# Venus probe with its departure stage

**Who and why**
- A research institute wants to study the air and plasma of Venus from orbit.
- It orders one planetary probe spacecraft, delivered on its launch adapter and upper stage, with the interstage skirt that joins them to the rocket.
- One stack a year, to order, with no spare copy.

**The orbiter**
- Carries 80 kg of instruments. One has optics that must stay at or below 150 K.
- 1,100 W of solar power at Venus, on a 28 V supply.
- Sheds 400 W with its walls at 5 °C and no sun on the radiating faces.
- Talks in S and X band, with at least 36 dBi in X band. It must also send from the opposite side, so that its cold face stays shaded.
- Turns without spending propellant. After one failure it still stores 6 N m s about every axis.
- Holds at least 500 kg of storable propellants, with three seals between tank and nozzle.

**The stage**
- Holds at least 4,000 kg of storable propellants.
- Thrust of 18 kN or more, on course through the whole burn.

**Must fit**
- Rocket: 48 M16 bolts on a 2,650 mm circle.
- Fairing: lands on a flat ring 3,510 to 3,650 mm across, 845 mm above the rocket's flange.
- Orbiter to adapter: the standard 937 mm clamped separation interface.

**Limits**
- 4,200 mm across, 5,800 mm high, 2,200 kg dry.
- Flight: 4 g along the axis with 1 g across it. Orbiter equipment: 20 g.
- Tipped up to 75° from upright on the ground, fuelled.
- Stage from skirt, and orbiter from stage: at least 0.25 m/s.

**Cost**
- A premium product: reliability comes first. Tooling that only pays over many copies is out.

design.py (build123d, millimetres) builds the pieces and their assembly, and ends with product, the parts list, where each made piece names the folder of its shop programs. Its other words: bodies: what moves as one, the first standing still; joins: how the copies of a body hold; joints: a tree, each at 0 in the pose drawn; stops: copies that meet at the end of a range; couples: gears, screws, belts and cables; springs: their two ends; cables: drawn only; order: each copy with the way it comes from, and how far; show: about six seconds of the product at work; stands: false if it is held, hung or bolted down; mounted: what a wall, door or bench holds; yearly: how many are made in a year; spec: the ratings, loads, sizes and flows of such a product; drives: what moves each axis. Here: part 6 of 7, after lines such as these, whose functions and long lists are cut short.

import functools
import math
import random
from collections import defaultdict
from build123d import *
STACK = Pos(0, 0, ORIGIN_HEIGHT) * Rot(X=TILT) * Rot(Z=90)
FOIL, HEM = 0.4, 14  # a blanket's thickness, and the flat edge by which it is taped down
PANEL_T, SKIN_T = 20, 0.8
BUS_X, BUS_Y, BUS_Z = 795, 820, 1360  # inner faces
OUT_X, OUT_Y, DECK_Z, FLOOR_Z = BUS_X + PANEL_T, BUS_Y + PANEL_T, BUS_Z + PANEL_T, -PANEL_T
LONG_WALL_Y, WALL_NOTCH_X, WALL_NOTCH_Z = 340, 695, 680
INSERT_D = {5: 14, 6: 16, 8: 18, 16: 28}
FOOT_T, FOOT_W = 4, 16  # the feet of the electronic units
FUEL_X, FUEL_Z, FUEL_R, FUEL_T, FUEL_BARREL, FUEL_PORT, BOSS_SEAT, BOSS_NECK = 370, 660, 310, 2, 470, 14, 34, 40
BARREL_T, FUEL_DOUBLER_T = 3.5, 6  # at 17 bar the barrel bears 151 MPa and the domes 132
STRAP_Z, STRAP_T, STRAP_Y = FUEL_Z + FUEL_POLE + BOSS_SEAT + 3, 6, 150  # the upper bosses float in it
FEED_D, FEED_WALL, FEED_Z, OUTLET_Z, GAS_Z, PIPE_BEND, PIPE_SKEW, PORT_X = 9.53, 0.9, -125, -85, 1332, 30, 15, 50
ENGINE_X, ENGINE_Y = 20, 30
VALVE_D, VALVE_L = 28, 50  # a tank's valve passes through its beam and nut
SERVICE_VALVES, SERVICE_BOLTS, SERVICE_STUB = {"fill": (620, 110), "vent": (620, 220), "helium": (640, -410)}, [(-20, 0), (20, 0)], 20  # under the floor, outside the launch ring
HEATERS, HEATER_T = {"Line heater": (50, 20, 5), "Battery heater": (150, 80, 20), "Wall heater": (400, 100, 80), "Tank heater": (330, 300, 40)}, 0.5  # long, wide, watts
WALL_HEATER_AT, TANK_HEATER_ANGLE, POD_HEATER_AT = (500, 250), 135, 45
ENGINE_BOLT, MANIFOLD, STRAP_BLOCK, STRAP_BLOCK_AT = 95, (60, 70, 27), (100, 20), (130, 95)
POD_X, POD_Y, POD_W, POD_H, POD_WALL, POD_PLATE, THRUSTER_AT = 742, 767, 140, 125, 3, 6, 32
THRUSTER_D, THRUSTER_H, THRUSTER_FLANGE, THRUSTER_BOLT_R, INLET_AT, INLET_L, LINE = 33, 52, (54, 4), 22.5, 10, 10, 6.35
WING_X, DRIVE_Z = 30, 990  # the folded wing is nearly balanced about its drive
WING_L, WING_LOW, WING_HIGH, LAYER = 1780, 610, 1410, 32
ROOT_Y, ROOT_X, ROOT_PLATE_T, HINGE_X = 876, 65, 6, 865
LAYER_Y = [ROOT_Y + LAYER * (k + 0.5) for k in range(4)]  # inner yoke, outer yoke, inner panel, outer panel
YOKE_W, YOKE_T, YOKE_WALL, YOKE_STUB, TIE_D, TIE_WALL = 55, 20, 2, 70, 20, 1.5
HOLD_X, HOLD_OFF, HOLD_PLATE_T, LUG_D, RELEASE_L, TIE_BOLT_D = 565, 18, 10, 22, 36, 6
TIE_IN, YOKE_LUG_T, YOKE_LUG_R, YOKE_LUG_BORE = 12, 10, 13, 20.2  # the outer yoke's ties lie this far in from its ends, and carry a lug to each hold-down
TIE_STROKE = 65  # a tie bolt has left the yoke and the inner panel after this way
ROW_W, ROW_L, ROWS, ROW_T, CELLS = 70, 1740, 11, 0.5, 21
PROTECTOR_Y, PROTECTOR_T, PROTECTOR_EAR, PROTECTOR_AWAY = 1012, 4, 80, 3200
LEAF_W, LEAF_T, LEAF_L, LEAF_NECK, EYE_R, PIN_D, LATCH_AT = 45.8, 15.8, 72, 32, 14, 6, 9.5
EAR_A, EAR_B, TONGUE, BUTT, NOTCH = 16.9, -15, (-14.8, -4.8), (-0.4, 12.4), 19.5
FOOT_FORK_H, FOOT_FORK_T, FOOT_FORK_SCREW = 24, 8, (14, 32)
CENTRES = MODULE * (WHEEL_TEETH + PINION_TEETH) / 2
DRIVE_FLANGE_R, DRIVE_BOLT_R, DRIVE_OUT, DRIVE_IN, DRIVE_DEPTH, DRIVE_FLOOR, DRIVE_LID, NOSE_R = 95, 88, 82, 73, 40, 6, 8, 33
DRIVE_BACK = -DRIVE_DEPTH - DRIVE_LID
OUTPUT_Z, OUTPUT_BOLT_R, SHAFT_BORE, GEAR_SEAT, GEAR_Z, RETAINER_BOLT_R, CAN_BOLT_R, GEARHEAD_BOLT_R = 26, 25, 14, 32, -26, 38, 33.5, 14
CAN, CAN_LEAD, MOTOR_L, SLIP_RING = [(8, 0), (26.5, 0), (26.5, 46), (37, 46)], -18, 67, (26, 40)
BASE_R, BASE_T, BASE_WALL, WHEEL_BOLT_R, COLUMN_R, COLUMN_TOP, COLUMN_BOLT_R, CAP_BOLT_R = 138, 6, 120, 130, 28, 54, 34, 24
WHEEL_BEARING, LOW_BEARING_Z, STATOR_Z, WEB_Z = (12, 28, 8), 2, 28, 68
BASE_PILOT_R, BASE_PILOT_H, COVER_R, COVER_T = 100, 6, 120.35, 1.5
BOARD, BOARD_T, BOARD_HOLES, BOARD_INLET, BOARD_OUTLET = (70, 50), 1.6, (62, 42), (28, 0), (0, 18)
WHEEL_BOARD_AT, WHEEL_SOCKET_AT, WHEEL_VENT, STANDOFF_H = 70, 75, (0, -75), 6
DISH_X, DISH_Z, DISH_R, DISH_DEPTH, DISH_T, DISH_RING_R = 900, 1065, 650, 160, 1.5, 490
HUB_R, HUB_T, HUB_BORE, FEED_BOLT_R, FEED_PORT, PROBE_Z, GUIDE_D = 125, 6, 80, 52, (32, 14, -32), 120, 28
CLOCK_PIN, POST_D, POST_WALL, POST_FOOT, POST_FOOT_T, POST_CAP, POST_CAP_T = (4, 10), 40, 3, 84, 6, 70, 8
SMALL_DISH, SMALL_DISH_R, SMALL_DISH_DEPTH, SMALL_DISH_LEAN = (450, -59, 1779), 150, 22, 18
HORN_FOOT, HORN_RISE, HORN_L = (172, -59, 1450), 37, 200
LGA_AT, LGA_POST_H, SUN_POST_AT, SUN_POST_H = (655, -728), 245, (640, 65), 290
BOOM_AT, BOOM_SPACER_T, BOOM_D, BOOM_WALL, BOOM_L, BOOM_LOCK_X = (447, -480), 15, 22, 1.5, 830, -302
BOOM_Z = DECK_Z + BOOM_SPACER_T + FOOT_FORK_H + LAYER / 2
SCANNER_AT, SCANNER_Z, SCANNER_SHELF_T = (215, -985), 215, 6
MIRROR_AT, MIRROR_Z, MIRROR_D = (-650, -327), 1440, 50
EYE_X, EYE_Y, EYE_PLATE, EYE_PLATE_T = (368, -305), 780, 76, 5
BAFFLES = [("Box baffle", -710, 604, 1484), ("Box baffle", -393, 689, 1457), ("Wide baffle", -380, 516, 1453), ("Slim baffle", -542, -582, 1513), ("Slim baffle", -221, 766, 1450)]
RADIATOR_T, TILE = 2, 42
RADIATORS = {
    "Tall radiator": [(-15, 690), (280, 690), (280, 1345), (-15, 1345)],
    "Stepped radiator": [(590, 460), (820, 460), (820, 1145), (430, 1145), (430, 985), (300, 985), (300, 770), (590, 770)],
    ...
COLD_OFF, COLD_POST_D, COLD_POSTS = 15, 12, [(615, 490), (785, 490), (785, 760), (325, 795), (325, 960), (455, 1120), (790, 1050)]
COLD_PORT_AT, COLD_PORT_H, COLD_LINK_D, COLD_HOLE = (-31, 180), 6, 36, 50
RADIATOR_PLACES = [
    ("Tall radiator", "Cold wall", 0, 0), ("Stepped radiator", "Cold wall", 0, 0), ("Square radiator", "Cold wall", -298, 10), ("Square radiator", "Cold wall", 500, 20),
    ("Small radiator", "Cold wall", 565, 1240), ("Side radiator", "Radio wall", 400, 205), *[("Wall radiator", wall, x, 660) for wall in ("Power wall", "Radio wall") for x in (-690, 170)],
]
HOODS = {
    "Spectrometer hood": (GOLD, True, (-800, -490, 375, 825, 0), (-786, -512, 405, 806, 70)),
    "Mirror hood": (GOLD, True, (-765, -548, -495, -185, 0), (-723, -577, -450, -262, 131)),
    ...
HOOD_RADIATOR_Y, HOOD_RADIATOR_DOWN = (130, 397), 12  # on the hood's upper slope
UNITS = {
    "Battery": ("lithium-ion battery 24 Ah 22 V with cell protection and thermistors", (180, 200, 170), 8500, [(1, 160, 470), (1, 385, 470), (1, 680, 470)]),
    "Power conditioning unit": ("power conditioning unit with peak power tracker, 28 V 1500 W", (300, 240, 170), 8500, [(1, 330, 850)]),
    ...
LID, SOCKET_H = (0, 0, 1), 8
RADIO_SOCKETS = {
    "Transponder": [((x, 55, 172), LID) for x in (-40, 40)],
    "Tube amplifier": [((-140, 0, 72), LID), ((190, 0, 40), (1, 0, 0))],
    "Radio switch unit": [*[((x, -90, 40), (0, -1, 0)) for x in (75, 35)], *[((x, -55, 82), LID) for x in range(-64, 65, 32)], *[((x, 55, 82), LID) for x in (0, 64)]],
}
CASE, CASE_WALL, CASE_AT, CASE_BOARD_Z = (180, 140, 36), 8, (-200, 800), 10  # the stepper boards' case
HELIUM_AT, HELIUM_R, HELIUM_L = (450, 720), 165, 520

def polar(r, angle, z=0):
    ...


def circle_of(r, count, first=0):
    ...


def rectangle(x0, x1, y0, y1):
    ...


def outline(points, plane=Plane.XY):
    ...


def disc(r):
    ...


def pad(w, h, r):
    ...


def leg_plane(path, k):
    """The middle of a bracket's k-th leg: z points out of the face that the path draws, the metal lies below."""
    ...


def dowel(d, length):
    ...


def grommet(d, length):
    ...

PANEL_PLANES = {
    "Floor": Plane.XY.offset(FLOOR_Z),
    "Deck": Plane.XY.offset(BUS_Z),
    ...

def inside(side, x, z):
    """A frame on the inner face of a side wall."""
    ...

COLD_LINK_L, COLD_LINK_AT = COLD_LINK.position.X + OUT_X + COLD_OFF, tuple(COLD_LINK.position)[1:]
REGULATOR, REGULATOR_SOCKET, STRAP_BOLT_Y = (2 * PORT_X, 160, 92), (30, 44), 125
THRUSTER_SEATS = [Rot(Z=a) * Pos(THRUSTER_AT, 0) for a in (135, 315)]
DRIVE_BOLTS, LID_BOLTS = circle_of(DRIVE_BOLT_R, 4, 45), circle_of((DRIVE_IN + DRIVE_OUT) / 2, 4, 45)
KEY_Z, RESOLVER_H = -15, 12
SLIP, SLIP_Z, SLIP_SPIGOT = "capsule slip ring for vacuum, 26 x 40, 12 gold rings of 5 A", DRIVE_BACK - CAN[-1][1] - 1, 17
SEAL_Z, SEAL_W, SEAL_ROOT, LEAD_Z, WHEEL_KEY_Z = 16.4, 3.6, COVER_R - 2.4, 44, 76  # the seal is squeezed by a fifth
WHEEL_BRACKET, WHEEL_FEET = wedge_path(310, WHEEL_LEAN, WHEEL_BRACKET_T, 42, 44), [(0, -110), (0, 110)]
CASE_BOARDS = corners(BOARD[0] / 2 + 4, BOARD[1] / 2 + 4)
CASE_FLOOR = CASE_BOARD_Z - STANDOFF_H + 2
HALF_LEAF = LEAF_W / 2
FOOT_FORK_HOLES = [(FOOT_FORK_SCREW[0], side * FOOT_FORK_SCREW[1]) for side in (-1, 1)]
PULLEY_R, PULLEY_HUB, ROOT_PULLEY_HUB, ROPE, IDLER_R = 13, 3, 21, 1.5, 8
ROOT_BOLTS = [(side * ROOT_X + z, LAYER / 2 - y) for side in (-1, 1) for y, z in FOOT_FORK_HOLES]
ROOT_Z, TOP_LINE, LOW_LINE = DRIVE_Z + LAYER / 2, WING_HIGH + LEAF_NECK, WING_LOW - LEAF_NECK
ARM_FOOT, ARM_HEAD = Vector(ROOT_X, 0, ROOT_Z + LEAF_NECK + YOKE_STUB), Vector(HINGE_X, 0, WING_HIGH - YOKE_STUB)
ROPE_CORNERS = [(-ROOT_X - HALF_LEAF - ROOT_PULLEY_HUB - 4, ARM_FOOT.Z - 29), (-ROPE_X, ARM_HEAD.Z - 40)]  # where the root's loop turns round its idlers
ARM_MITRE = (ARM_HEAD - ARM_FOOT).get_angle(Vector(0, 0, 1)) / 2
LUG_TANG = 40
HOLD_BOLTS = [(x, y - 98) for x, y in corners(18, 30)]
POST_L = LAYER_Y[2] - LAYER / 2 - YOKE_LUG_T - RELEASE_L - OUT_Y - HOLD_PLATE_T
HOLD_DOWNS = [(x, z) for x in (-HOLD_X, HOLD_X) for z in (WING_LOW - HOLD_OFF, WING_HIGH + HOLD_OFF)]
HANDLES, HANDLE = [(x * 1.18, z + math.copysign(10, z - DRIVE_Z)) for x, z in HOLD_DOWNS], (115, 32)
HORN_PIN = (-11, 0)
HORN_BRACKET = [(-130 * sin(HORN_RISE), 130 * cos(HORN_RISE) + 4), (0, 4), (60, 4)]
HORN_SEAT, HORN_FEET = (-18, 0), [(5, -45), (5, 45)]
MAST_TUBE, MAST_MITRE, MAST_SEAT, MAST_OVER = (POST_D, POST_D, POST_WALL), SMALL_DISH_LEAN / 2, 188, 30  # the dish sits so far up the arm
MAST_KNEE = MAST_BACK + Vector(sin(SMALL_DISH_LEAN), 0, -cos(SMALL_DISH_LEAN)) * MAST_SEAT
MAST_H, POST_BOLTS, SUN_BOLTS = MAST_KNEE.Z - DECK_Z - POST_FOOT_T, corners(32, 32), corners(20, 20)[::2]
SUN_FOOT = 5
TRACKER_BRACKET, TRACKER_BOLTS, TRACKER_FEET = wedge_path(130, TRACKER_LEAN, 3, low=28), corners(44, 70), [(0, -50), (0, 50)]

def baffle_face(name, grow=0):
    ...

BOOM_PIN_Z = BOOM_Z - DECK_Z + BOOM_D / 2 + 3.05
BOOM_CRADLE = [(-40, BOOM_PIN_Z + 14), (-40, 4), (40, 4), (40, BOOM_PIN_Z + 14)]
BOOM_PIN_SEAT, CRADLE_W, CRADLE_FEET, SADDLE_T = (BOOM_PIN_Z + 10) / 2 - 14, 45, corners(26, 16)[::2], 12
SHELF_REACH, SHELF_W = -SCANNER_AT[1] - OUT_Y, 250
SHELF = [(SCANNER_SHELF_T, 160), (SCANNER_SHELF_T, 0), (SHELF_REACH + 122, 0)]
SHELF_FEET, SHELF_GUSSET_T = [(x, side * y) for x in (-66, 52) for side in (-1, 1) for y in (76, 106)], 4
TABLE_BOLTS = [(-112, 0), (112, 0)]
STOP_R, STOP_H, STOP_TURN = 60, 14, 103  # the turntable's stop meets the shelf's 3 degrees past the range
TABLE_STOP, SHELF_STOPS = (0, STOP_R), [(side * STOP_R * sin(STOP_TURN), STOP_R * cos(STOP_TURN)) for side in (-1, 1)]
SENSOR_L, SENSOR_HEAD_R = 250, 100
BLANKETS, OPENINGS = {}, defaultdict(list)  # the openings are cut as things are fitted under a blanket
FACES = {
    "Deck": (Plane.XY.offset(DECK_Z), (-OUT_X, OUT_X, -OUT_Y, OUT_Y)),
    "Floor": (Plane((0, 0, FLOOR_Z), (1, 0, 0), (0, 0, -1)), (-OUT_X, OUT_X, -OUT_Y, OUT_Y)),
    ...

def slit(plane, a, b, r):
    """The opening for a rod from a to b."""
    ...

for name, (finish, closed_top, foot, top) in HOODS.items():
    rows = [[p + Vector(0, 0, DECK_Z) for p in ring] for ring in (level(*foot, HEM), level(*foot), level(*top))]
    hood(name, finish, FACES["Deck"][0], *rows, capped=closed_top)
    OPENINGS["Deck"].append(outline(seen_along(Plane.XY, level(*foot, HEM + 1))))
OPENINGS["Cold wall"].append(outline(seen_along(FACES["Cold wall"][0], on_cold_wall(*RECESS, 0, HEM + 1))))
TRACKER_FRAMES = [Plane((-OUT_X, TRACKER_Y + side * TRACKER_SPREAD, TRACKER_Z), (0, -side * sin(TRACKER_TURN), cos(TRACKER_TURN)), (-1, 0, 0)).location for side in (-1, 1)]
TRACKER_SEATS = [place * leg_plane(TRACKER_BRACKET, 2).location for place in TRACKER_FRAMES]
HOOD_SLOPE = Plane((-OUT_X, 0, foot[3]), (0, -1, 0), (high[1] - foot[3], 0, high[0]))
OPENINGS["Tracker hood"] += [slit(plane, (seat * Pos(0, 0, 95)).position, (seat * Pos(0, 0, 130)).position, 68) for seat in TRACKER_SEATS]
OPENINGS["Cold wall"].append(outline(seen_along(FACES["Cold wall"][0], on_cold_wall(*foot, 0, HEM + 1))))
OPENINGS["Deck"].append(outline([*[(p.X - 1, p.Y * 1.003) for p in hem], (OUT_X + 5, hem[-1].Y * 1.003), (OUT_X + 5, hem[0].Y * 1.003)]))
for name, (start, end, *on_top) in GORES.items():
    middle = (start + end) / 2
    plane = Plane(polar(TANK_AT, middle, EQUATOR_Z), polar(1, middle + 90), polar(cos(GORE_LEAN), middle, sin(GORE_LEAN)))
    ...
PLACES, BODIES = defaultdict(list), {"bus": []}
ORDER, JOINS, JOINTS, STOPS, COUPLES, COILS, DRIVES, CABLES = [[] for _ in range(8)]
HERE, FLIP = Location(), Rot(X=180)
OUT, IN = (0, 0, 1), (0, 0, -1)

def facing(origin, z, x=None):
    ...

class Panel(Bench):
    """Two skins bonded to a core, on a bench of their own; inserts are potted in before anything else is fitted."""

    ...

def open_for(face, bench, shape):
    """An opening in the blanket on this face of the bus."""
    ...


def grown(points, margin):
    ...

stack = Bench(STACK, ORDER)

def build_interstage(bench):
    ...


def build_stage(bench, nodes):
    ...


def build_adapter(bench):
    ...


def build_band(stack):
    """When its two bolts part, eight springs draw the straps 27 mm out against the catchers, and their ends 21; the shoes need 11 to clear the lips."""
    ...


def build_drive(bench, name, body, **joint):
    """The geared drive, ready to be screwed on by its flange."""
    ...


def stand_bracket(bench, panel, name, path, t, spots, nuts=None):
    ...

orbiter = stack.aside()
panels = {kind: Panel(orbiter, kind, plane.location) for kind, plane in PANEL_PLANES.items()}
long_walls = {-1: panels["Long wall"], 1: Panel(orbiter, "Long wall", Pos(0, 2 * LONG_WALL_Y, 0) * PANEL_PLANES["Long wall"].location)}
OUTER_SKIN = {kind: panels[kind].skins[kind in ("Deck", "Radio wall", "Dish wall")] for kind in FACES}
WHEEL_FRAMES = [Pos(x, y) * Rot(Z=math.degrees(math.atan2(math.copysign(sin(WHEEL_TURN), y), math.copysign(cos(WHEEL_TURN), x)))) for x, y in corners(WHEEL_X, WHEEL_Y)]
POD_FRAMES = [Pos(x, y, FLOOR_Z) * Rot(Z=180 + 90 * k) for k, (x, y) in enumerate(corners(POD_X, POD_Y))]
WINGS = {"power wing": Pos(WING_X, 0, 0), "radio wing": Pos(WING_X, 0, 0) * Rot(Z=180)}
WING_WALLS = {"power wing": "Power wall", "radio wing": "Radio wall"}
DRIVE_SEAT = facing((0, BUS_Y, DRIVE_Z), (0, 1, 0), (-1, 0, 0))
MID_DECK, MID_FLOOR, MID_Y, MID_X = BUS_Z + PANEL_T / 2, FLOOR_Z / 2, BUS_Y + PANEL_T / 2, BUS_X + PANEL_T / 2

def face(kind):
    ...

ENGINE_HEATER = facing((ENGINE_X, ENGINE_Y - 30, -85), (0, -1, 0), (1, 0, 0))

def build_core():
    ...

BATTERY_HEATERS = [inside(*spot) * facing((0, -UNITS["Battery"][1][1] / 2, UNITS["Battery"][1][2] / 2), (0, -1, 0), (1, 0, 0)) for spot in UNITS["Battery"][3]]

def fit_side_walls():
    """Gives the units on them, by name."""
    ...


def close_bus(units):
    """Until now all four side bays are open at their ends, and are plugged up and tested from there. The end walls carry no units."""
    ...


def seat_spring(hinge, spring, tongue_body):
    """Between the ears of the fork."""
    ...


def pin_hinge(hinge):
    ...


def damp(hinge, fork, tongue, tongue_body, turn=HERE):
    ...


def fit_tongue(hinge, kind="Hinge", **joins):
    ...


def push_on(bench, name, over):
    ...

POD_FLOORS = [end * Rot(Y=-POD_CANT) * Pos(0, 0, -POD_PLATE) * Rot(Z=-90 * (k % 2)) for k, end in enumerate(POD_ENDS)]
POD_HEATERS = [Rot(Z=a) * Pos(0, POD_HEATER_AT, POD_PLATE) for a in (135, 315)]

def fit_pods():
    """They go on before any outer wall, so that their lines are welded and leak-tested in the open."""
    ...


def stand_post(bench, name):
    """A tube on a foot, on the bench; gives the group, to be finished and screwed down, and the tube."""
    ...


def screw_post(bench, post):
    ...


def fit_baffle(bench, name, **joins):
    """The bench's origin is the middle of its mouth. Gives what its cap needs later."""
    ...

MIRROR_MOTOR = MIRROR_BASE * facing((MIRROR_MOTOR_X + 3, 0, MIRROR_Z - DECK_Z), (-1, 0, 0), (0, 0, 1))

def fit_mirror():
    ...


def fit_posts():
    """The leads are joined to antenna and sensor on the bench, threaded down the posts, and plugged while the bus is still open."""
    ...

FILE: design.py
def fit_deck():
    deck, top = panels["Deck"], face("Deck")
    baffles = [fit_mirror()]
    for name, x, y, z in BAFFLES:
        mouth = orbiter.at(Pos(x, y, z))
        deck.hole(mouth, baffle_face(name, 0.18))
        baffles.append(fit_baffle(mouth, name, glue=deck.core))
        OPENINGS["Spectrometer hood" if (name, x, y, z) == BAFFLES[0] else "Deck"].append(Pos(x, y) * baffle_face(name, 3))
    mast, arm = top.at(Pos(MAST_KNEE.X, MAST_KNEE.Y)), Pos(0, 0, POST_FOOT_T + MAST_H) * Rot(Y=-SMALL_DISH_LEAN)
    post, tube = stand_post(mast, "Dish mast")
    post.put("Mast arm", arm, weld=tube)
    screw_post(mast, post)
    for name in HOODS:
        orbiter.tie_on(name, glue=OUTER_SKIN["Deck"])
    orbiter.tie_on("Dish back blanket", glue=OUTER_SKIN["Deck"])
    seat = mast.at(arm * facing((-POST_D / 2 - DISH_T, 0, MAST_SEAT), (-1, 0, 0), OUT))
    seat.put("Small dish")
    seat.screws(6, 50, [(0, 0)], 0.03)
    seat.nuts(6, Pos(0, 0, -DISH_T - POST_D) * FLIP)

    foot = top.at(Pos(HORN_FOOT[0] - leg_plane(HORN_BRACKET, 0).from_local_coords(HORN_SEAT).X, HORN_FOOT[1]))
    horn = foot.aside()
    stand = horn.put("Horn bracket")
    seat = horn.at(leg_plane(HORN_BRACKET, 0).location * Pos(*HORN_SEAT))
    seat.put(dowel(*CLOCK_PIN), Pos(*HORN_PIN, -4), travel=15, press=stand)
    seat.put("Feed horn")
    seat.screws(6, 16, [(0, 0)], -4, FLIP)
    foot.bring(horn, "horn")
    deck.fasten(foot.at(Pos(leg_plane(HORN_BRACKET, 1).origin.X, 0)), HORN_FEET, 4)
    open_for("Deck", foot, outline(rectangle(-30, 64, -58, 58)))
    for eye in (top.at(Pos(x, y) * Rot(Z=90)) for x in EYE_X for y in (-EYE_Y, EYE_Y)):
        deck.line(eye, [(0, 0)], 16)
        eye.put("Eye plate", travel=10)
        eye.put("Lifting eye", Pos(0, 0, EYE_PLATE_T), travel=55)
        open_for("Deck", eye, pad(EYE_PLATE + 4, EYE_PLATE + 4, 8))
    return baffles


BOOM_HINGE = facing((*BOOM_AT, BOOM_Z - LAYER / 2), (0, 1, 0), (0, 0, 1))
CRADLE = Pos(BOOM_LOCK_X, BOOM_AT[1], DECK_Z) * Rot(Z=90)
PULLER_SEAT = CRADLE * facing((BOOM_CRADLE[0][0] - 4, 0, BOOM_PIN_Z), (-1, 0, 0))


def fit_boom():
    deck, foot, hinge = panels["Deck"], face("Deck").at(Pos(*BOOM_AT)), orbiter.at(BOOM_HINGE)
    foot.put("Boom spacer", Pos(8, 0))
    fork = hinge.put("Root fork", way=(1, 0, 0))
    deck.fasten(foot, FOOT_FORK_HOLES, BOOM_SPACER_T + FOOT_FORK_T, length=35)
    open_for("Deck", foot.at(Pos(8, 0)), pad(52, 98, 8))
    rest = orbiter.at(CRADLE).aside()
    cradle = rest.put("Boom cradle")
    saddle = rest.put("Boom saddle", Plane.XZ.offset(-SADDLE_T / 2).location, OUT, 80, weld=cradle)
    rest.put("Clinch nut M12", facing((BOOM_CRADLE[0][0], 0, BOOM_PIN_Z), (-1, 0, 0)), (1, 0, 0), 6, press=cradle)
    orbiter.bring(rest, "boom cradle")
    deck.fasten(orbiter.at(CRADLE), CRADLE_FEET, 4)
    open_for("Deck", orbiter.at(CRADLE), pad(96, 52, 4))
    for name in ("Front deck blanket", "Rear deck blanket"):
        orbiter.tie_on(name, glue=OUTER_SKIN["Deck"])
    arm = hinge.at(Rot(Z=90)).aside("boom")
    tongue = arm.put("Hinge tongue")
    rod = arm.at(facing((-LEAF_L, -LAYER / 2, 0), (-1, 0, 0)))
    boom = rod.put("Boom", weld=tongue)
    arm.put("Hinge bush", Pos(0, 0, TONGUE[0]), travel=15, press=tongue)
    rod.put("Magnetometer", Pos(0, 0, BOOM_L), glue=boom)
    seat_spring(hinge, "Root spring", "boom")
    hinge.bring(arm, "boom", (1, 0, 0))
    pin_hinge(hinge)
    damp(hinge, fork, tongue, "boom", Rot(Z=90))
    puller = orbiter.at(PULLER_SEAT).pair("Pin puller", "Puller pin", "boom pin", travel=80)
    orbiter.at(PULLER_SEAT).joint("boom pin", "bus", "boom pin", "slide", range=[0, 60], holds_by=puller)
    hinge.joint("boom", "bus", "boom", range=[0, 90], after={"boom pin": 60})
    STOPS.extend([{"joint": "boom", "at": 0, "between": [boom, saddle]}, {"joint": "boom", "at": 90, "between": [tongue, fork]}])


SCANNER_SEAT = Pos(*SCANNER_AT, SCANNER_Z) * FLIP


def fit_scanner():
    shelf = orbiter.at(facing((SCANNER_AT[0], -OUT_Y, SCANNER_Z), OUT, (0, -1, 0)))
    frame = shelf.aside()
    copy = frame.put("Scanner shelf")
    frame.put("Shelf gusset", [Plane.XZ.offset(y).location for y in (-SHELF_W / 2, SHELF_W / 2 - SHELF_GUSSET_T)], OUT, 170, weld=copy)
    shelf.bring(frame, "scanner shelf", (1, 0, 0))
    foot = shelf.at(leg_plane(SHELF, 0).location * Pos(0, 0, -SCANNER_SHELF_T))
    panels["Radio wall"].fasten(foot, SHELF_FEET, SCANNER_SHELF_T)
    open_for("Radio wall", foot, Face.make_rect(SHELF[0][1] + 16, SHELF_W + 8))
    seat = orbiter.at(SCANNER_SEAT)
    motor = build_drive(seat, "scanner", "scanner", range=[-90, 90])
    seat.screws(5, 12, DRIVE_BOLTS, -DRIVE_FLOOR, FLIP)
    DRIVES.append({"joint": "scanner", "by": motor, "rated": 16, "peak": 23, "speed": 5.6})
    table = seat.at(Pos(0, 0, OUTPUT_Z), "scanner")
    disk = table.aside()
    disk.put("Turntable")
    for bench, spots in ((seat.at(Pos(0, 0, SCANNER_SHELF_T)), SHELF_STOPS), (disk.at(Rot(Y=180)), [TABLE_STOP])):
        bench.put("Stop sleeve", [Pos(*spot) for spot in spots], travel=10)
        bench.screws(5, 20, spots, STOP_H)
    table.bring(disk, "turntable")
    table.screws(5, 12, circle_of(OUTPUT_BOLT_R, 4, 45), ROOT_PLATE_T)
    sensor = table.put("Particle sensor", Pos(0, 0, ROOT_PLATE_T))
    table.screws(5, 16, TABLE_BOLTS, 0, FLIP)
    push_on(table.at(Pos(0, 0, ROOT_PLATE_T + SENSOR_L)), "Sensor", sensor)
    orbiter.cover("Scanner hood", travel=170, glue=copy)


def fit_cold_radiator():
    """The bench's z points into the bus."""
    wall, seat = panels["Cold wall"], orbiter.at(Plane.YZ.offset(-OUT_X).location)
    posts = [Pos(*spot) * FLIP for spot in COLD_POSTS]
    wall.hole(seat.at(Pos(*COLD_LINK_AT)), disc(COLD_HOLE / 2))
    for post in posts:
        wall.pot("Insert M5", seat.at(post), INSERT_D[5])
    seat.put("Radiator blanket", Pos(0, 0, -FOIL), IN, glue=OUTER_SKIN["Cold wall"])
    seat.put("Radiator post", posts)
    seat.put("Stepped radiator", Pos(0, 0, -COLD_OFF - RADIATOR_T), IN)
    seat.screws(5, 8, [*COLD_POSTS, COLD_LINK_AT], -COLD_OFF - RADIATOR_T, FLIP)


def fit_walls():
    for name, kind, u, z in RADIATOR_PLACES:
        normal = FACES[kind][0].z_dir
        plane = Plane.YZ.offset(-OUT_X - RADIATOR_T) if kind == "Cold wall" else Plane.XZ.offset(OUT_Y if normal.Y < 0 else -OUT_Y - RADIATOR_T)
        if name == "Stepped radiator":
            fit_cold_radiator()
        else:
            orbiter.put(name, plane.location * Pos(u, z), normal, glue=OUTER_SKIN[kind])
        open_for(kind, orbiter.at(plane.location * Pos(u, z)), grown(RADIATORS[name], 2))
    for place, seat in zip(TRACKER_FRAMES, TRACKER_SEATS):
        stand_bracket(orbiter.at(place), panels["Cold wall"], "Tracker bracket", TRACKER_BRACKET, 3, TRACKER_FEET, TRACKER_BOLTS)
        orbiter.put("Star tracker", seat)
        orbiter.at(seat).screws(5, 10, TRACKER_BOLTS, FOOT_T, lock="")
    cover, down = orbiter.tie_on("Tracker hood", glue=OUTER_SKIN["Cold wall"]), HOOD_RADIATOR_DOWN + RADIATORS["Small radiator"][2][1]
    orbiter.put("Small radiator", [HOOD_SLOPE.location * Pos(-y, -down, FOIL + 0.03) for y in HOOD_RADIATOR_Y], glue=cover)
    antenna, sensor = [face("Floor").at(Pos(x, 520)) for x in (620, -620)]
    panels["Floor"].pot("Insert M8", antenna, INSERT_D[8])
    antenna.put("Low-gain antenna")
    sensor.put("Sun sensor")
    panels["Floor"].fasten(sensor, SUN_BOLTS, SUN_FOOT)
    for seat, r in ((antenna, 37), (sensor, 50)):
        open_for("Floor", seat, disc(r))


# ---------------------------------------------------------------- Wings

ROOT_HINGES = [facing((x, ROOT_Y, ROOT_Z), (-1, 0, 0), (0, 1, 0)) for x in (ROOT_X, -ROOT_X)]
LINKS = ("root", "inner yoke", "outer yoke", "inner panel", "outer panel")


def hinge_line(k):
    """The two hinges between layer k - 1 and layer k; their pins' heads face outward, so each link has one fork and one tongue."""
    z, up = (TOP_LINE, 1) if k % 2 else (LOW_LINE, -1)
    return [facing((side * HINGE_X, ROOT_Y + k * LAYER, z), (side, 0, 0), (0, 0, up)) for side in (1, -1)] if k else ROOT_HINGES


def leaf_side(place, layer):
    """1 if this layer carries the hinge's fork, -1 if its tongue."""
    return math.copysign(1, (place.inverse() * Pos(0, LAYER_Y[layer], 0)).position.Y)


def fit_leaf(bench, place, layer, holder):
    hinge, kind = bench.at(place), "Hinge" if place.position.X > 0 else "Floating"
    return hinge.put("Hinge fork", way=(1, 0, 0), travel=60, glue=holder) if leaf_side(place, layer) > 0 else fit_tongue(hinge, kind, glue=holder)


def leaf_pocket():
    return Solid.make_box(LEAF_L + 0.1, LEAF_T + 0.2, LEAF_W + 0.2, Plane((-LEAF_L - 0.1, -LEAF_T / 2 - 0.1, -HALF_LEAF - 0.1)))


def lug_pocket():
    return Solid.make_box(HOLD_OFF + LUG_TANG + 0.1, LUG_D + 0.2, LEAF_T + 0.2, Plane((-HOLD_OFF - LUG_TANG - 0.1, -LUG_D / 2 - 0.1, -LEAF_T / 2 - 0.1)))


def build_inner_yoke(yoke):
    y, ends = LAYER_Y[0], []
    tie = yoke.put("Yoke tie", facing((YOKE_W / 2 - HINGE_X, y, WING_HIGH - 30), (1, 0, 0)))
    for side in (1, -1):
        foot, head = [Vector(side * p.X, y, p.Z) for p in (ARM_FOOT, ARM_HEAD)]
        way = (head - foot).normalized()
        top = yoke.put("Yoke stub", facing((head.X, y, WING_HIGH), IN, (-side, 0, 0)), (side, 0, 0), weld=tie)
        arm = yoke.put("Yoke arm", facing(foot, way, (side * way.Z, 0, -side * way.X)), IN, weld=top)
        ends.append((yoke.put("Yoke stub", facing((foot.X, y, foot.Z - YOKE_STUB), OUT, (side, 0, 0)), IN, weld=arm), top))
    for (x, z), side, holder in zip(ROPE_CORNERS, (-1, 1), (arm, top)):
        reach = side * (IDLER_R + ROPE / 2)
        yoke.put("Rope idler", facing((x + reach, y, z + reach * math.tan(math.radians(ARM_MITRE))), (0, 1, 0), OUT), glue=holder)
    tongues = [fit_tongue(yoke.at(place * Rot(Z=90)), glue=low) for place, (low, _) in zip(ROOT_HINGES, ends)]
    return tongues, [fit_leaf(yoke, place, 0, top) for place, (_, top) in zip(hinge_line(1), ends)]


def build_outer_yoke(yoke):
    """Gives its leaves on both hinge lines, and its lugs."""
    y, heights, lugs = LAYER_Y[1], {-1: WING_LOW + TIE_IN, 1: WING_HIGH - TIE_IN}, []
    ties = yoke.put("Yoke tie", [facing((YOKE_W / 2 - HINGE_X, y, z), (1, 0, 0)) for z in heights.values()])
    for x in (-HOLD_X, HOLD_X):
        lugs += [yoke.put("Yoke lug", facing((x, y, z), (-up, 0, 0), (0, 0, up)), (x, 0, 0), HINGE_X - HOLD_X, glue=tie) for (up, z), tie in zip(heights.items(), ties)]
    links = [yoke.put("Yoke link", Pos(x, y, WING_LOW), (x, 0, 0), weld=ties) for x in (HINGE_X, -HINGE_X)]
    return [[fit_leaf(yoke, place, 1, link) for place, link in zip(hinge_line(k), links)] for k in (1, 2)], lugs


def build_solar_panel(bench, k):
    """Folded, the inner panel (k = 2) has its cells toward the bus, and the outer one faces out."""
    kind, y, sunny = LINKS[k + 1].capitalize(), LAYER_Y[k], 2 * k - 5
    panel = Panel(bench, kind, Plane.XZ.offset(-y - PANEL_T / 2).location, "Solar panel skin")
    leaves = []
    for line in range(k, 4):
        leaves.append([])
        for place in hinge_line(line):
            panel.pocket(panel.at(place * Pos(0, leaf_side(place, k) * LAYER / 2, 0)), leaf_pocket)
            leaves[-1].append(fit_leaf(panel, place, k, panel.core))
    for x, z in HOLD_DOWNS:
        seat = panel.at(facing((x, y, z), (0, 1, 0), (0, 0, z - DRIVE_Z)))
        panel.pocket(seat, lug_pocket)
        seat.put("Hold-down lug", way=(1, 0, 0), travel=60, glue=panel.core)
    rows = [facing((0, y + sunny * PANEL_T / 2, (WING_LOW + WING_HIGH) / 2 + ROW_W * (n - ROWS // 2)), (0, sunny, 0), (1, 0, 0)) for n in range(ROWS)]
    for name, first in (("Cell row", 0), ("Mirror row", 1)):
        panel.put(name, rows[first::2], glue=panel.skins[sunny < 0])
    return panel, leaves


def build_wing(name):
    wing, kind = orbiter.at(WINGS[name]), WING_WALLS[name]
    bodies = [f"{name} {link}" for link in LINKS]
    nuts = []
    for x, z in HOLD_DOWNS:
        seat = wing.at(facing((x, OUT_Y, z), (0, 1, 0), (-1, 0, 0)))
        post = seat.aside()
        plate = post.put("Hold-down plate")
        post.put("Hold-down post", Pos(0, 0, HOLD_PLATE_T), weld=plate)
        nuts.append(post.put("Release nut", Pos(0, 0, HOLD_PLATE_T + POST_L)))
        seat.bring(post, "hold-down")
        panels[kind].fasten(seat, HOLD_BOLTS, HOLD_PLATE_T, length=20)
        open_for(kind, seat, outline(rectangle(-36, 36, -146, 26)))
    flange = wing.at(DRIVE_SEAT * Pos(0, 0, OUTPUT_Z), bodies[0])
    open_for(kind, flange, disc(132))
    orbiter.tie_on(f"{kind} blanket", glue=OUTER_SKIN[kind])
    flange.put("Root plate")
    flange.screws(5, 12, circle_of(OUTPUT_BOLT_R, 4, 45), ROOT_PLATE_T)
    root_forks = wing.at(body=bodies[0]).put("Root fork", ROOT_HINGES, (0, 1, 0))
    flange.screws(5, 14, ROOT_BOLTS, ROOT_PLATE_T + FOOT_FORK_T)

    yokes = [wing.aside(body) for body in bodies[1:3]]
    leaves = [root_forks, *build_inner_yoke(yokes[0])]
    yoke_leaves, yoke_lugs = build_outer_yoke(yokes[1])
    inner, inner_leaves = build_solar_panel(wing.at(body=bodies[3]), 2)
    outer, outer_leaves = build_solar_panel(wing.at(body=bodies[4]), 3)
    leaves += yoke_leaves + inner_leaves + outer_leaves
    bolts = {f"{name} bolt {n + 1}": TIE_STROKE for n in range(len(HOLD_DOWNS))}
    joints = [f"{name} {line}" for line in ("root hinge", "elbow", "inner hinge", "outer hinge")]
    for k, link in enumerate((*yokes, inner, outer)):
        forks = [int(k > 0 and leaf_side(place, k) > 0) for place in hinge_line(k)]  # 1 where the fork is on the link that comes
        hinges = [wing.at(place, bodies[k + fork]) for place, fork in zip(hinge_line(k), forks)]
        if k:
            wing.bring(link, LINKS[k + 1], (0, 1, 0), 120)
        for hinge, fork in zip(hinges, forks):
            seat_spring(hinge, "Hinge spring" if k else "Root spring", bodies[k + 1 - fork])
        if not k:
            wing.bring(link, LINKS[k + 1], (0, 1, 0), 120)
        for n, (hinge, fork) in enumerate(zip(hinges, forks)):
            pin_hinge(hinge)
            if n or k in (1, 2):
                hinge.put("Pulley" if k else "Root pulley", Pos(0, 0, HALF_LEAF), travel=15, glue=leaves[2 * k + fork][n])
            elif k:  # through the ropes it brakes all four lines
                damp(hinge, leaves[2 * k + fork][n], leaves[2 * k + 1 - fork][n], bodies[k + 1 - fork])
        hinges[0].joint(joints[k], bodies[k], bodies[k + 1], axis=IN if forks[0] else OUT, range=[0, 180 if k else 90], **({} if k else {"after": bolts}))
        STOPS.append({"joint": joints[k], "at": 180 if k else 90, "between": [leaves[2 * k + 1][0], leaves[2 * k][0]]})
        if k:
            COUPLES.append({"follows": joints[k], "drive": joints[k - 1], "ratio": 2 if k == 1 else 1, "cable": True})
    STOPS.append({"joint": f"{name} root hinge", "at": 0, "between": [yoke_lugs[0], nuts[0]]})
    for bolt, nut, (x, z) in zip(bolts, nuts, HOLD_DOWNS):
        seat = wing.at(facing((x, LAYER_Y[3] + LAYER / 2, z), (0, 1, 0)), bolt)
        seat.joint(bolt, bodies[4], bolt, "slide", range=[0, 95], comes_out=True, holds_by=[nut, seat.put("Tie bolt", travel=110)])

    guard = wing.at(Plane.XZ.offset(-PROTECTOR_Y - PROTECTOR_T).location).aside(f"{name} protector")
    sheet = guard.put("Wing protector")
    guard.put("Protector bush", [Pos(*spot) for spot in HOLD_DOWNS], travel=15, press=sheet)
    guard.put("Protector handle", [Pos(*spot) * FLIP for spot in HANDLES], travel=15, press=sheet)
    wing.bring(guard, "protector", (0, 1, 0))
    guard.joint(f"{name} protector", "bus", f"{name} protector", "slide", IN, range=[0, PROTECTOR_AWAY], loose=True)


build_stage(stack, build_interstage(stack))
build_adapter(stack)
build_core()
fit_pods()
units = fit_side_walls()
fit_posts()
close_bus(units)
baffles = fit_deck()
fit_boom()
for baffle in baffles:
    push_on(*baffle)
fit_scanner()
fit_walls()
orbiter.cover("Dish wall blanket", IN, 1400, glue=OUTER_SKIN["Dish wall"])
orbiter.cover("Floor blanket", travel=550, glue=OUTER_SKIN["Floor"])
orbiter.tie_on("Cold wall blanket", glue=OUTER_SKIN["Cold wall"])
for name in WINGS:
    build_wing(name)
stack.bring(orbiter, "orbiter", travel=600)
build_band(stack)


# ---------------------------------------------------------------- Cables and lines
# Rails: each wing gives 48 V, 10 A through its drive's shaft and slip ring to the conditioning unit, which holds the bus at 28 V, 40 A, with three
#   batteries (22 V, 24 Ah) behind it. The distribution unit feeds every load through a latching current limiter, and fires the
#   pyrotechnics with 28 V, 5 A. Safe mode opens the limiters and so cuts all drives; there is no stop button. Each board makes its own 5 V.
# Each side bay has a harness junction; trunks join the four to each other, to the distribution unit and to the attitude interface.
#   Power and data go from unit to unit in one bundle; leads are threaded through their grommets before their plugs are pinned.
#   Plugs and ties inside the bus are not drawn
# Motors: each wheel (28 V, 2 A) and its Hall sensors hang on the board inside it, reached by its socket from the attitude interface.
#   A braking wheel feeds the bus through the same leads.
#   The steppers of both wings, the scanner and the mirror (0.8 A a winding) hang on one stepper board each, in the driver case.
#   None has a brake. The three resolvers go to the attitude interface, the mirror's encoder to its spectrometer.
# Sensors: star trackers, sun sensors and inertial units go to the attitude interface, the particle sensor to the remote terminal,
#   the magnetometer to its electronics. Engine, thrusters and regulator take 28 V, 1 A a valve from the attitude interface,
#   and so do the engine's two latch valves; the two tank valves hang on the firing circuits.
# Heaters, each behind its thermostat and fuse, hang on the junctions: 4 x 80 W on the side walls (2.9 A each), 2 x 40 W on the tanks, 3 x 20 W on the
#   batteries, 11 x 5 W in the pods and on manifolds and engine, and a heating cable of 3 W between the two lines to each pod: 527 W in all.
# Radio: each transponder drives its tube amplifier (X band), whose waveguide goes to the switch unit; a coax between transponder and switch
#   unit carries S band and the uplink. The switch unit feeds both bands of the large dish, the small dish and both low-gain antennas.
# The stage has its own 28 V battery, for its computer, its valves, the two engine actuators (10 A, with brake and encoder, driven by the
#   computer), the eight stage locks and the band's bolts (5 A each). The umbilical runs up the cone to a pull-off socket.

HARNESS, COAX, DARK = "white plastic", "#b06a28 plastic", "black rubber"


def wire(d, *points, finish=HARNESS, bench=stack):
    """Straight runs with rounded corners. A body's name among the points holds for those that follow it."""
    body, route = "bus", []
    for point in points:
        if isinstance(point, str):
            body = point
        else:
            route.append((body, Vector(point)))
    through = []
    for k, (body, corner) in enumerate(route):
        runs = [(corner - route[k - 1][1], -1)] * (k > 0) + [(route[(k + 1) % len(route)][1] - corner, 1)] * (k < len(route) - 1)
        for run, side in runs:
            back = min(4 * d, run.length / 2.2) * (len(runs) - 1)
            through.append([body, bench.point(corner + run.normalized() * side * back), bench.way(run)])
    CABLES.append({"d": d, "finish": finish, "through": through})


def via(kind, x, y, z, r=10):
    """A lined hole in a panel, and the two points between which a cable passes it: with the panel's normal, or against it for a negative r."""
    normal, middle = PANEL_PLANES[kind].z_dir, Vector(x, y, z)
    panel = long_walls[int(math.copysign(1, y))] if kind == "Long wall" else panels[kind]
    if (kind, x, y, z) not in PIERCED:
        PIERCED.add((kind, x, y, z))
        panel.pot(grommet(2 * abs(r), PANEL_T), orbiter.at(facing(middle + normal * PANEL_T / 2, normal)), 2 * abs(r))
    return middle - normal * math.copysign(36, r), middle + normal * math.copysign(36, r)


PIERCED = set()


def plug(name, k=0, dx=0, off=45):
    """A unit's socket, and the point in front of it."""
    _, size, _, spots = UNITS[name]
    side, x, z = spots[k]
    dx += 30 * (size[0] // 100 == 2)
    return Vector(x + dx, side * (BUS_Y - size[2]), z), Vector(x + dx, side * (BUS_Y - size[2] - off), z)


def radio(name, n, k=0, off=60):
    """A unit's n-th radio socket, and the point in front of it."""
    spot, way = RADIO_SOCKETS[name][n]
    return [(inside(*UNITS[name][3][k]) * Pos(Vector(spot) + Vector(way) * (SOCKET_H + reach))).position for reach in (0, off)]


def hop(a, b, level, *between, d=8, finish=HARNESS):
    """From socket to socket, at this distance from the wall."""
    ends = [plug(*end) for end in (a, b)]
    fronts = [Vector(socket.X, math.copysign(BUS_Y - level, socket.Y), socket.Z) for socket, _ in ends]
    wire(d, ends[0][0], fronts[0], *between, fronts[1], ends[1][0], finish=finish)


def across(x, z, r=14):
    """From the power side to the radio side, beside the cross wall."""
    return (*via("Long wall", x, LONG_WALL_Y, z, r), *via("Long wall", x, -LONG_WALL_Y, z, r))


def chain(level, *units):
    for a, b in zip(units, units[1:]):
        hop((*a, 12), (*b, -12), level)


PCU, PDU, AIU, RTU, HUB = "Power conditioning unit", "Power distribution unit", "Attitude interface", "Remote terminal", "Harness junction"
hop((PDU, 0, -48), (HUB, 0, 72), 300, d=10)
hop((AIU, 0, -30), (HUB, 1, 72), 270, d=10)
hop((HUB, 0, -48), (HUB, 1, 60), 300, *via("Cross wall", 0, 520, 650, -10), d=10)
wire(10, *plug(HUB, 0, -72, 250), (36, 520, 610), *across(36, 610, 10), (36, -420, 610), (200, -725, 640), *plug(HUB, 2, -60)[::-1])
hop((HUB, 1, 48), (HUB, 3, -60), 300, (-36, 520, 600), *across(-36, 600, 10), d=10)
chain(265, ("Battery", 2), ("Battery", 1), ("Battery", 0), (PCU, 0), (PDU, 0), ("Computer", 1), ("Computer", 0))
chain(420, (AIU, 0), ("Mass memory", 0), (RTU, 0), ("Imaging spectrometer", 0), ("Occultation spectrometer", 0))
chain(114, ("Radio switch unit", 0), ("Stable oscillator", 0), ("Tube amplifier", 1), ("Tube amplifier", 0))
chain(225, ("Transponder", 0), ("Transponder", 1))
chain(165, ("Inertial unit", 1), ("Inertial unit", 0))
SWITCH, WAVEGUIDE = "Radio switch unit", 16

for k, (to_amplifier, to_switch) in enumerate((([(235, -600, 1020)], [(606, -650, 1020)]), ([(290, -620, 1030), (245, -680, 880)], []))):
    wire(6, *radio("Transponder", 0, k), *to_amplifier, *radio("Tube amplifier", 0, k, 50)[::-1], finish=COAX)
    wire(6, *radio("Transponder", 1, k), *to_switch, *radio(SWITCH, 2 + k, off=50)[::-1], finish=COAX)
    output, inlet = radio("Tube amplifier", 1, k)[0], radio(SWITCH, k)[0]
    wire(WAVEGUIDE, output, (inlet.X, inlet.Y, output.Z), inlet, finish=COAX)
hop(("Computer", 0, -60), (AIU, 0, -60), 300, *via("Cross wall", 0, 520, 1000, -10))
hop((PDU, 0, -60), ("Transponder", 1, -60), 300, (36, 520, 1120), *across(36, 1120, 10))
hop((PDU, 0, -72), ("Radio switch unit", 0, -12), 290, (36, 520, 330), *across(36, 330, 10), (560, -400, 330))
hop((AIU, 0, -72), ("Inertial unit", 1, -60), 290, (-36, 520, 560), *across(-36, 560, 10))
hop((RTU, 0, -60), ("Magnetometer electronics", 0, -12), 430, (-200, 390, 950), (-36, 390, 1150), *across(-36, 1150, 10))
hop(("Magnetometer electronics", 0, 12), ("Camera", 0, 0), 310, (-340, -510, 1245))
hop(("Camera", 0, 14), ("Fourier spectrometer", 0, 0), 450, d=5)

CASE_INLETS, CASE_PLUGS = [[[(inside(-1, *CASE_AT) * Pos(x + u, y + v, z)).position for z in (CASE_FLOOR + STANDOFF_H + BOARD_T, high + 14 * k)] for k, (x, y) in enumerate(CASE_BOARDS)]
                           for (u, v), high in ((BOARD_INLET, 70), (BOARD_OUTLET, 130))]
for k, inlet in enumerate(CASE_INLETS):
    wire(5, *plug(HUB, 3, 42 + 6 * k, 60 + 8 * k), *inlet[::-1])
SEATS = {name: place * DRIVE_SEAT for name, place in WINGS.items()} | {"scanner": SCANNER_SEAT}
MOTOR_ENDS = {name: [(seat * Pos(CENTRES, 0, z)).position for z in (DRIVE_BACK - 125, DRIVE_BACK - MOTOR_L)] for name, seat in SEATS.items()}
CAN_ENDS = {name: [(seat * Pos(x, 0, z)).position for x, z in ((0, -185), (0, SLIP_Z - SLIP_RING[1]), (CAN_LEAD, -175), (CAN_LEAD, DRIVE_BACK - RESOLVER_H))] for name, seat in SEATS.items()}
ROTOR_ENDS = {name: (seat * Pos(0, 0, SLIP_Z + SLIP_SPIGOT)).position for name, seat in SEATS.items()}
SHELF_HOLE = via("Radio wall", SCANNER_AT[0], -MID_Y, 410, 14)
open_for("Radio wall", orbiter.at(facing(SHELF_HOLE[1], (0, -1, 0))), disc(16))
OPENINGS["Scanner hood"].append(slit(Plane.XY, (CAN_LEAD, 0, 0), (CENTRES, 0, 0), 16))
wire(5, *CASE_PLUGS[0], (-43, -560, 660), *across(-43, 660, 10)[::-1], (-43, 647, DRIVE_Z - 40), *MOTOR_ENDS["power wing"])
wire(5, *CASE_PLUGS[1], (-60, -647, DRIVE_Z - 40), *MOTOR_ENDS["radio wing"])
wire(5, *CASE_PLUGS[2], *via("Cross wall", 0, -600, 400), *[p + Vector(8, 0, 0) for p in SHELF_HOLE], *MOTOR_ENDS["scanner"])
MIRROR_BACK = [(MIRROR_MOTOR * Pos(0, 0, z)).position for z in (-62, -44)]
MIRROR_WAY = [*via("Long wall", -520, -LONG_WALL_Y, 1310, -8), *via("Deck", MIRROR_AT[0], MIRROR_BACK[0].Y, MID_DECK, 8), *MIRROR_BACK]
wire(5, *CASE_PLUGS[3], (-243, -400, 1310), *MIRROR_WAY)
wire(3, *plug("Fourier spectrometer", 0, 60), (-473, -375, 1220), (-515, -400, 1310), *[p + Vector(4.2, 0, 0) for p in MIRROR_WAY])
wire(4, *plug(AIU, 0, 18), (-70, 575, 680), (-70, 645, DRIVE_Z - 65), (WING_X - CAN_LEAD, 645, DRIVE_Z - 65), *CAN_ENDS["power wing"][2:])
wire(4, *plug(AIU, 0, 6, 70), (-36, 520, 720), *across(-36, 720, 8), (-36, -645, DRIVE_Z - 80), (WING_X + CAN_LEAD, -645, DRIVE_Z - 80), *CAN_ENDS["radio wing"][2:])
wire(4, *plug(HUB, 3, 6, 150), *via("Cross wall", 0, -600, 440), *[p + Vector(-8, 0, 0) for p in SHELF_HOLE], *CAN_ENDS["scanner"][2:])
wire(5, *plug(RTU, 0, -72), (-36, 500, 400), *across(-36, 400, 8), *via("Cross wall", 0, -600, 360), *[p + Vector(0, 0, 7) for p in SHELF_HOLE], *CAN_ENDS["scanner"][:2])
wire(5, "scanner", ROTOR_ENDS["scanner"], (*SCANNER_AT, SCANNER_Z - OUTPUT_Z - ROOT_PLATE_T - 8))

for k, place in enumerate(WHEEL_FRAMES):
    seat, x, y = place * leg_plane(WHEEL_BRACKET, 2).location, place.position.X, place.position.Y
    way = [(-36, 500, 330 - 24 * k)]
    way += across(-36, 330 - 24 * k, 8) if y < 0 else []
    way += via("Cross wall", 0, math.copysign(420, y), 330 - 24 * k, 8) if x > 0 else []
    mouth = (place * Pos(-30, math.copysign(175, x * y), 40)).position
    under = [(seat * Pos(-WHEEL_SOCKET_AT, 0, z)).position for z in (-58, -15 - BASE_PILOT_H)]
    wire(6, *plug(AIU, 0, -50 - 8 * k, 40), *way, (math.copysign(120, x), math.copysign(700, y), 200), mouth, *under)
    top = BASE_T + STANDOFF_H + BOARD_T
    wire(3, (-WHEEL_SOCKET_AT, 0, BASE_T + 2), (-WHEEL_SOCKET_AT, 0, 24), (0, 66, 24), (WHEEL_BOARD_AT, BOARD_INLET[0], 30), (WHEEL_BOARD_AT, BOARD_INLET[0], top), bench=stack.at(seat))
    wire(3, (WHEEL_BOARD_AT - BOARD_OUTLET[1], 0, top), (WHEEL_BOARD_AT - BOARD_OUTLET[1], 0, LEAD_Z), (17, 0, LEAD_Z), (16, 0, STATOR_Z + 14), bench=stack.at(seat))

# Helium goes from the vessel to the regulator, and each tank's manifold feeds both thrusters of every pod.
LINE_Z, POD_HUBS = 45, ((3, 120), (2, 45), (0, 260), (1, 60))
VESSEL_TOP = Vector(HELIUM_AT[0], -LONG_WALL_Y - PANEL_T / 2 - HELIUM_R - 12, HELIUM_AT[1] + HELIUM_L / 2)
wire(LINE, VESSEL_TOP, VESSEL_TOP + Vector(0, 0, 60), (60, -430, 1300), *via("Long wall", 60, -LONG_WALL_Y, 1300, -8), (30, -130, 1300), (30, -REGULATOR[1] / 2, 1300), finish="steel")
for place, floor, (hub, off) in zip(POD_FRAMES, POD_FLOORS, POD_HUBS):
    x, y = place.position.X, place.position.Y
    sx, sy = math.copysign(1, x), math.copysign(1, y)
    on_floor = lambda seat, *points: [(place * floor * seat * Pos(*point)).position for point in points]
    for n, seat in enumerate(THRUSTER_SEATS):
        wire(3, *plug(HUB, hub, sx * (66 + 5 * n), off), (x + 5 * n, y - sy * 150, 300), (x + 5 * n, y, 60), (x + 5 * n, y, -32), *on_floor(seat, (8, 0, THRUSTER_H + 30), (8, 0, THRUSTER_H)))
    for seat in POD_HEATERS:
        wire(3, (x + 5, y, -32), *on_floor(seat, (0, 0, 80), (0, 0, HEATER_T)))
    wire(3, *plug(HUB, hub, sx * 60, off), (x - sx * 12, y - sy * 150, 310), *[(inside(sy, sx * (WALL_HEATER_AT[0] + 180), WALL_HEATER_AT[1]) * Pos(0, 0, z)).position for z in (60, HEATER_T)])
    via("Floor", sx * 290, sy * 200, MID_FLOOR, 12)
    wall = via("Long wall", sx * 740, sy * LONG_WALL_Y, LINE_Z, -12 * int(sy))
    for tank in (1, -1):
        apart = 5 * tank * sx
        port = Vector(tank * FUEL_X + 2.4 * apart * tank, sy * MANIFOLD[1] / 2, OUTLET_Z + MANIFOLD[2] / 2)
        under = [port, port + Vector(0, sy * 70, 0), *[(tank * 300, sy * 235, -80)] * (tank != sx), (sx * 290 + apart, sy * 200, -80)]
        over = [(sx * 290 + apart, sy * 200, LINE_Z + apart), (sx * 310, sy * 300, LINE_Z + apart), wall[0] + Vector(0, -4 * sy, apart), wall[1] + Vector(0, 0, apart)]
        hand = math.copysign(INLET_AT, apart * (on_floor(THRUSTER_SEATS[0], (0, 1))[0] - on_floor(THRUSTER_SEATS[0], (0, 0))[0]).Y)
        fork = on_floor(THRUSTER_SEATS[0], (-THRUSTER_AT, hand, THRUSTER_H + INLET_L + 35))
        ends = [on_floor(seat, *[(0, side * hand, THRUSTER_H + INLET_L + z) for z in (35, 0)]) for seat, side in zip(THRUSTER_SEATS, (1, -1))]
        wire(LINE, *under, *over, (x - 6, y + apart, LINE_Z + apart), (x - 6, y + apart, -32), *fork, finish="steel")
        wire(LINE, *ends[0][::-1], *ends[1], finish="steel")
    trace = [(sx * FUEL_X, sy * (MANIFOLD[1] / 2 + run), OUTLET_Z + MANIFOLD[2] / 2) for run in (0, 66)] + [(sx * 290, sy * 200, z) for z in (-80, LINE_Z)]
    wire(3, *trace, (sx * 310, sy * 300, LINE_Z), wall[0] + Vector(0, -4 * sy, 0), wall[1], (x - 6, y, LINE_Z), (x - 6, y, -28), (x + 5, y, -32), finish=COAX)  # the heating cable
# Each tank is filled ahead of its valve and vented behind the regulator's check valves; the vessel is charged at its lower boss
for side in (1, -1):
    half, stub = stack.at(Rot(Z=90 - 90 * side)), lambda name, z: [(*SERVICE_VALVES[name], z), (*SERVICE_VALVES[name], SERVICE_STUB)]
    via("Floor", side * 425, side * 60, MID_FLOOR, 6)
    wire(LINE, (FUEL_X + VALVE_D / 2, 0, -32), (425, 0, -32), (425, 0, -80), (425, 60, -80), (425, 60, 70), *stub("fill", 70), finish="steel", bench=half)
    wire(LINE, (PORT_X, 40, GAS_Z - 40), (130, 40, GAS_Z - 40), (230, 60, GAS_Z - 40), (230, 200, GAS_Z - 40), (100, 290, 1150), (100, 290, 140), (560, 290, 140), *stub("vent", 140), finish="steel", bench=half)
VESSEL_FOOT = VESSEL_TOP - Vector(0, 0, HELIUM_L)
wire(LINE, VESSEL_FOOT, VESSEL_FOOT - Vector(0, 0, 50), *stub("helium", VESSEL_FOOT.Z - 50), finish="steel")
wire(4, *plug(AIU, 0, -18, 80), (-30, 500, 90), *via("Long wall", -36, LONG_WALL_Y, 90, 8), *via("Floor", -36, 160, MID_FLOOR, -8), (-20, 160, -90), (-20, ENGINE_Y + 30, -90))
wire(4, *plug(HUB, 0, -6, 340), (60, 420, 1300), *via("Long wall", 60, LONG_WALL_Y, 1300, 8), *[(REGULATOR_SOCKET[0], REGULATOR[1] / 2 + SOCKET_H + off, STRAP_Z + STRAP_T + REGULATOR_SOCKET[1]) for off in (50, 0)])
for side in (1, -1):
    wire(3, (-20, 160, -90), (side * 250, 120, -100), *[(side * (FUEL_X - MANIFOLD[0] / 2 - off), 15, OUTLET_Z + MANIFOLD[2] / 2) for off in (40, HEATER_T)])
    wire(3, (-20, 160, -90), (side * 250, 100, -50), *[(side * (FUEL_X - VALVE_D / 2 - off), 0, -45) for off in (40, 0)])
    wire(3, (-20, 160, -90), *[(ENGINE_X + side * (PORT_X + VALVE_L / 2), ENGINE_Y + VALVE_D / 2 + off, FEED_Z) for off in (60, 0)])
    patch = [(Rot(Z=90 - 90 * side) * Pos(FUEL_X, 0, 0) * Pos(polar(FUEL_R + BARREL_T + off, TANK_HEATER_ANGLE, FUEL_Z))).position for off in (40, HEATER_T)]
    wire(3, *plug(HUB, 0 if side > 0 else 3, -side * 66, 330), *via("Long wall", side * 140, side * LONG_WALL_Y, FUEL_Z, side * 6), *patch)
wire(3, (-20, 160, -90), *[(ENGINE_X - 75, ENGINE_Y + y, -85) for y in (60, -70)], *[(ENGINE_HEATER * Pos(0, 0, z)).position for z in (40, HEATER_T)])
for seat in BATTERY_HEATERS:
    wire(3, *plug(HUB, 0, -58, 35), (272, seat.position.Y, seat.position.Z - 30), *[(seat * Pos(0, 0, z)).position for z in (30, HEATER_T)])

for k, (place, seat) in enumerate(zip(TRACKER_FRAMES, TRACKER_SEATS)):
    back, under = [(seat * Pos(0, 0, z)).position for z in (-25, 0)], (place * Pos(10, -45)).position
    wire(5, *plug(AIU, 0, -40 + 7 * k, 100), (-700, 420, 420 + 30 * k), *via("Long wall", -745, LONG_WALL_Y, 420 + 30 * k, 8), *via("Cold wall", -MID_X, round(under.Y), round(under.Z), -8), *back)
wire(3, *plug(HUB, 0, 6, 330), (660, 420, 1320), *via("Long wall", 660, LONG_WALL_Y, 1320, 8), *via("Deck", *SUN_POST_AT, MID_DECK, 8), (*SUN_POST_AT, DECK_Z + SUN_POST_H))
wire(5, *radio(SWITCH, 6, off=50), (734, -700, 1290), *via("Deck", *LGA_AT, MID_DECK, 8), (*LGA_AT, DECK_Z + LGA_POST_H - 10), finish=COAX)
wire(5, *radio(SWITCH, 7), (680, -520, 300), *via("Floor", 680, -520, MID_FLOOR, -8)[:1], (680, -520, -38), (653, -520, -28), finish=COAX)
wire(3, *plug(HUB, 3, -6, 200), (-690, -520, 330), *via("Floor", -690, -520, MID_FLOOR, -8)[:1], (-690, -520, -42), (-660, -520, -42), (-645, -520, -34))
PROBE = [(STACK.inverse() * PLACES["Feed horn"][0] * Pos(0, r, PROBE_Z)).position for r in (62, 30)]
wire(6, *radio(SWITCH, 4, off=90), (680, -520, 1000), (640, -420, 1300), (230, -420, 1320), *via("Long wall", 230, -LONG_WALL_Y, 1320, -8), (230, -60, 1290), *via("Deck", 200, 0, MID_DECK, 8), *PROBE, finish=COAX)
for d, n, off, side in ((6, 5, 130, 1), (WAVEGUIDE, 8, 210, -1)):  # a metre of each hangs free, so that they are plugged while the dish wall stands off
    socket = (STACK.inverse() * PLACES["Dish feed"][0] * Pos(-FEED_PORT[0], side * FEED_PORT[1], FEED_PORT[2])).position
    start = radio(SWITCH, n, off=off)
    wire(d, *start, (socket.X, start[1].Y, socket.Z), socket, finish=COAX)
BOOM_SIDE = BOOM_AT[1] + BOOM_D / 2 + 3
wire(3, *plug("Magnetometer electronics", 0, 0, 60), *via("Cross wall", 0, -560, 1320), *via("Deck", BOOM_AT[0], BOOM_AT[1] + 66, MID_DECK, 6), (BOOM_AT[0], BOOM_AT[1] + 60, BOOM_Z + 35),
     "boom", (BOOM_AT[0] - 130, BOOM_SIDE, BOOM_Z), (BOOM_AT[0] - LEAF_L - BOOM_L, BOOM_SIDE, BOOM_Z))
PULLER_END = [(PULLER_SEAT * Pos(0, 0, z)).position for z in (125, 100)]
wire(4, *plug(HUB, 3, 12, 70), (-325, -700, 720), (-325, -700, 1280), *via("Deck", BOOM_LOCK_X, PULLER_END[0].Y, MID_DECK, 6), *PULLER_END)
for x, y in ((BOOM_AT[0], BOOM_AT[1] + 66), (BOOM_LOCK_X, PULLER_END[0].Y), (200, 0)):
    OPENINGS["Deck"].append(Pos(x, y) * disc(9))
for x in (680, -690):
    OPENINGS["Floor"].append(Pos(x, 520) * disc(30))

# The way from the firing circuits to each release nut
FIRING = {"power wing": [plug(HUB, 1), [*plug(HUB, 1, 54), (-458, 725, 560), (-458, 725, 1325)], plug(PDU, 0, 6, 30), plug(PDU, 0, 12, 30)],
          "radio wing": [plug(HUB, 2, 54), [*plug(HUB, 2, 12), (420, -725, 1325)], plug(HUB, 3, -48), [*plug(HUB, 3, 78), (-325, -725, 730), (-325, -725, 1325)]]}
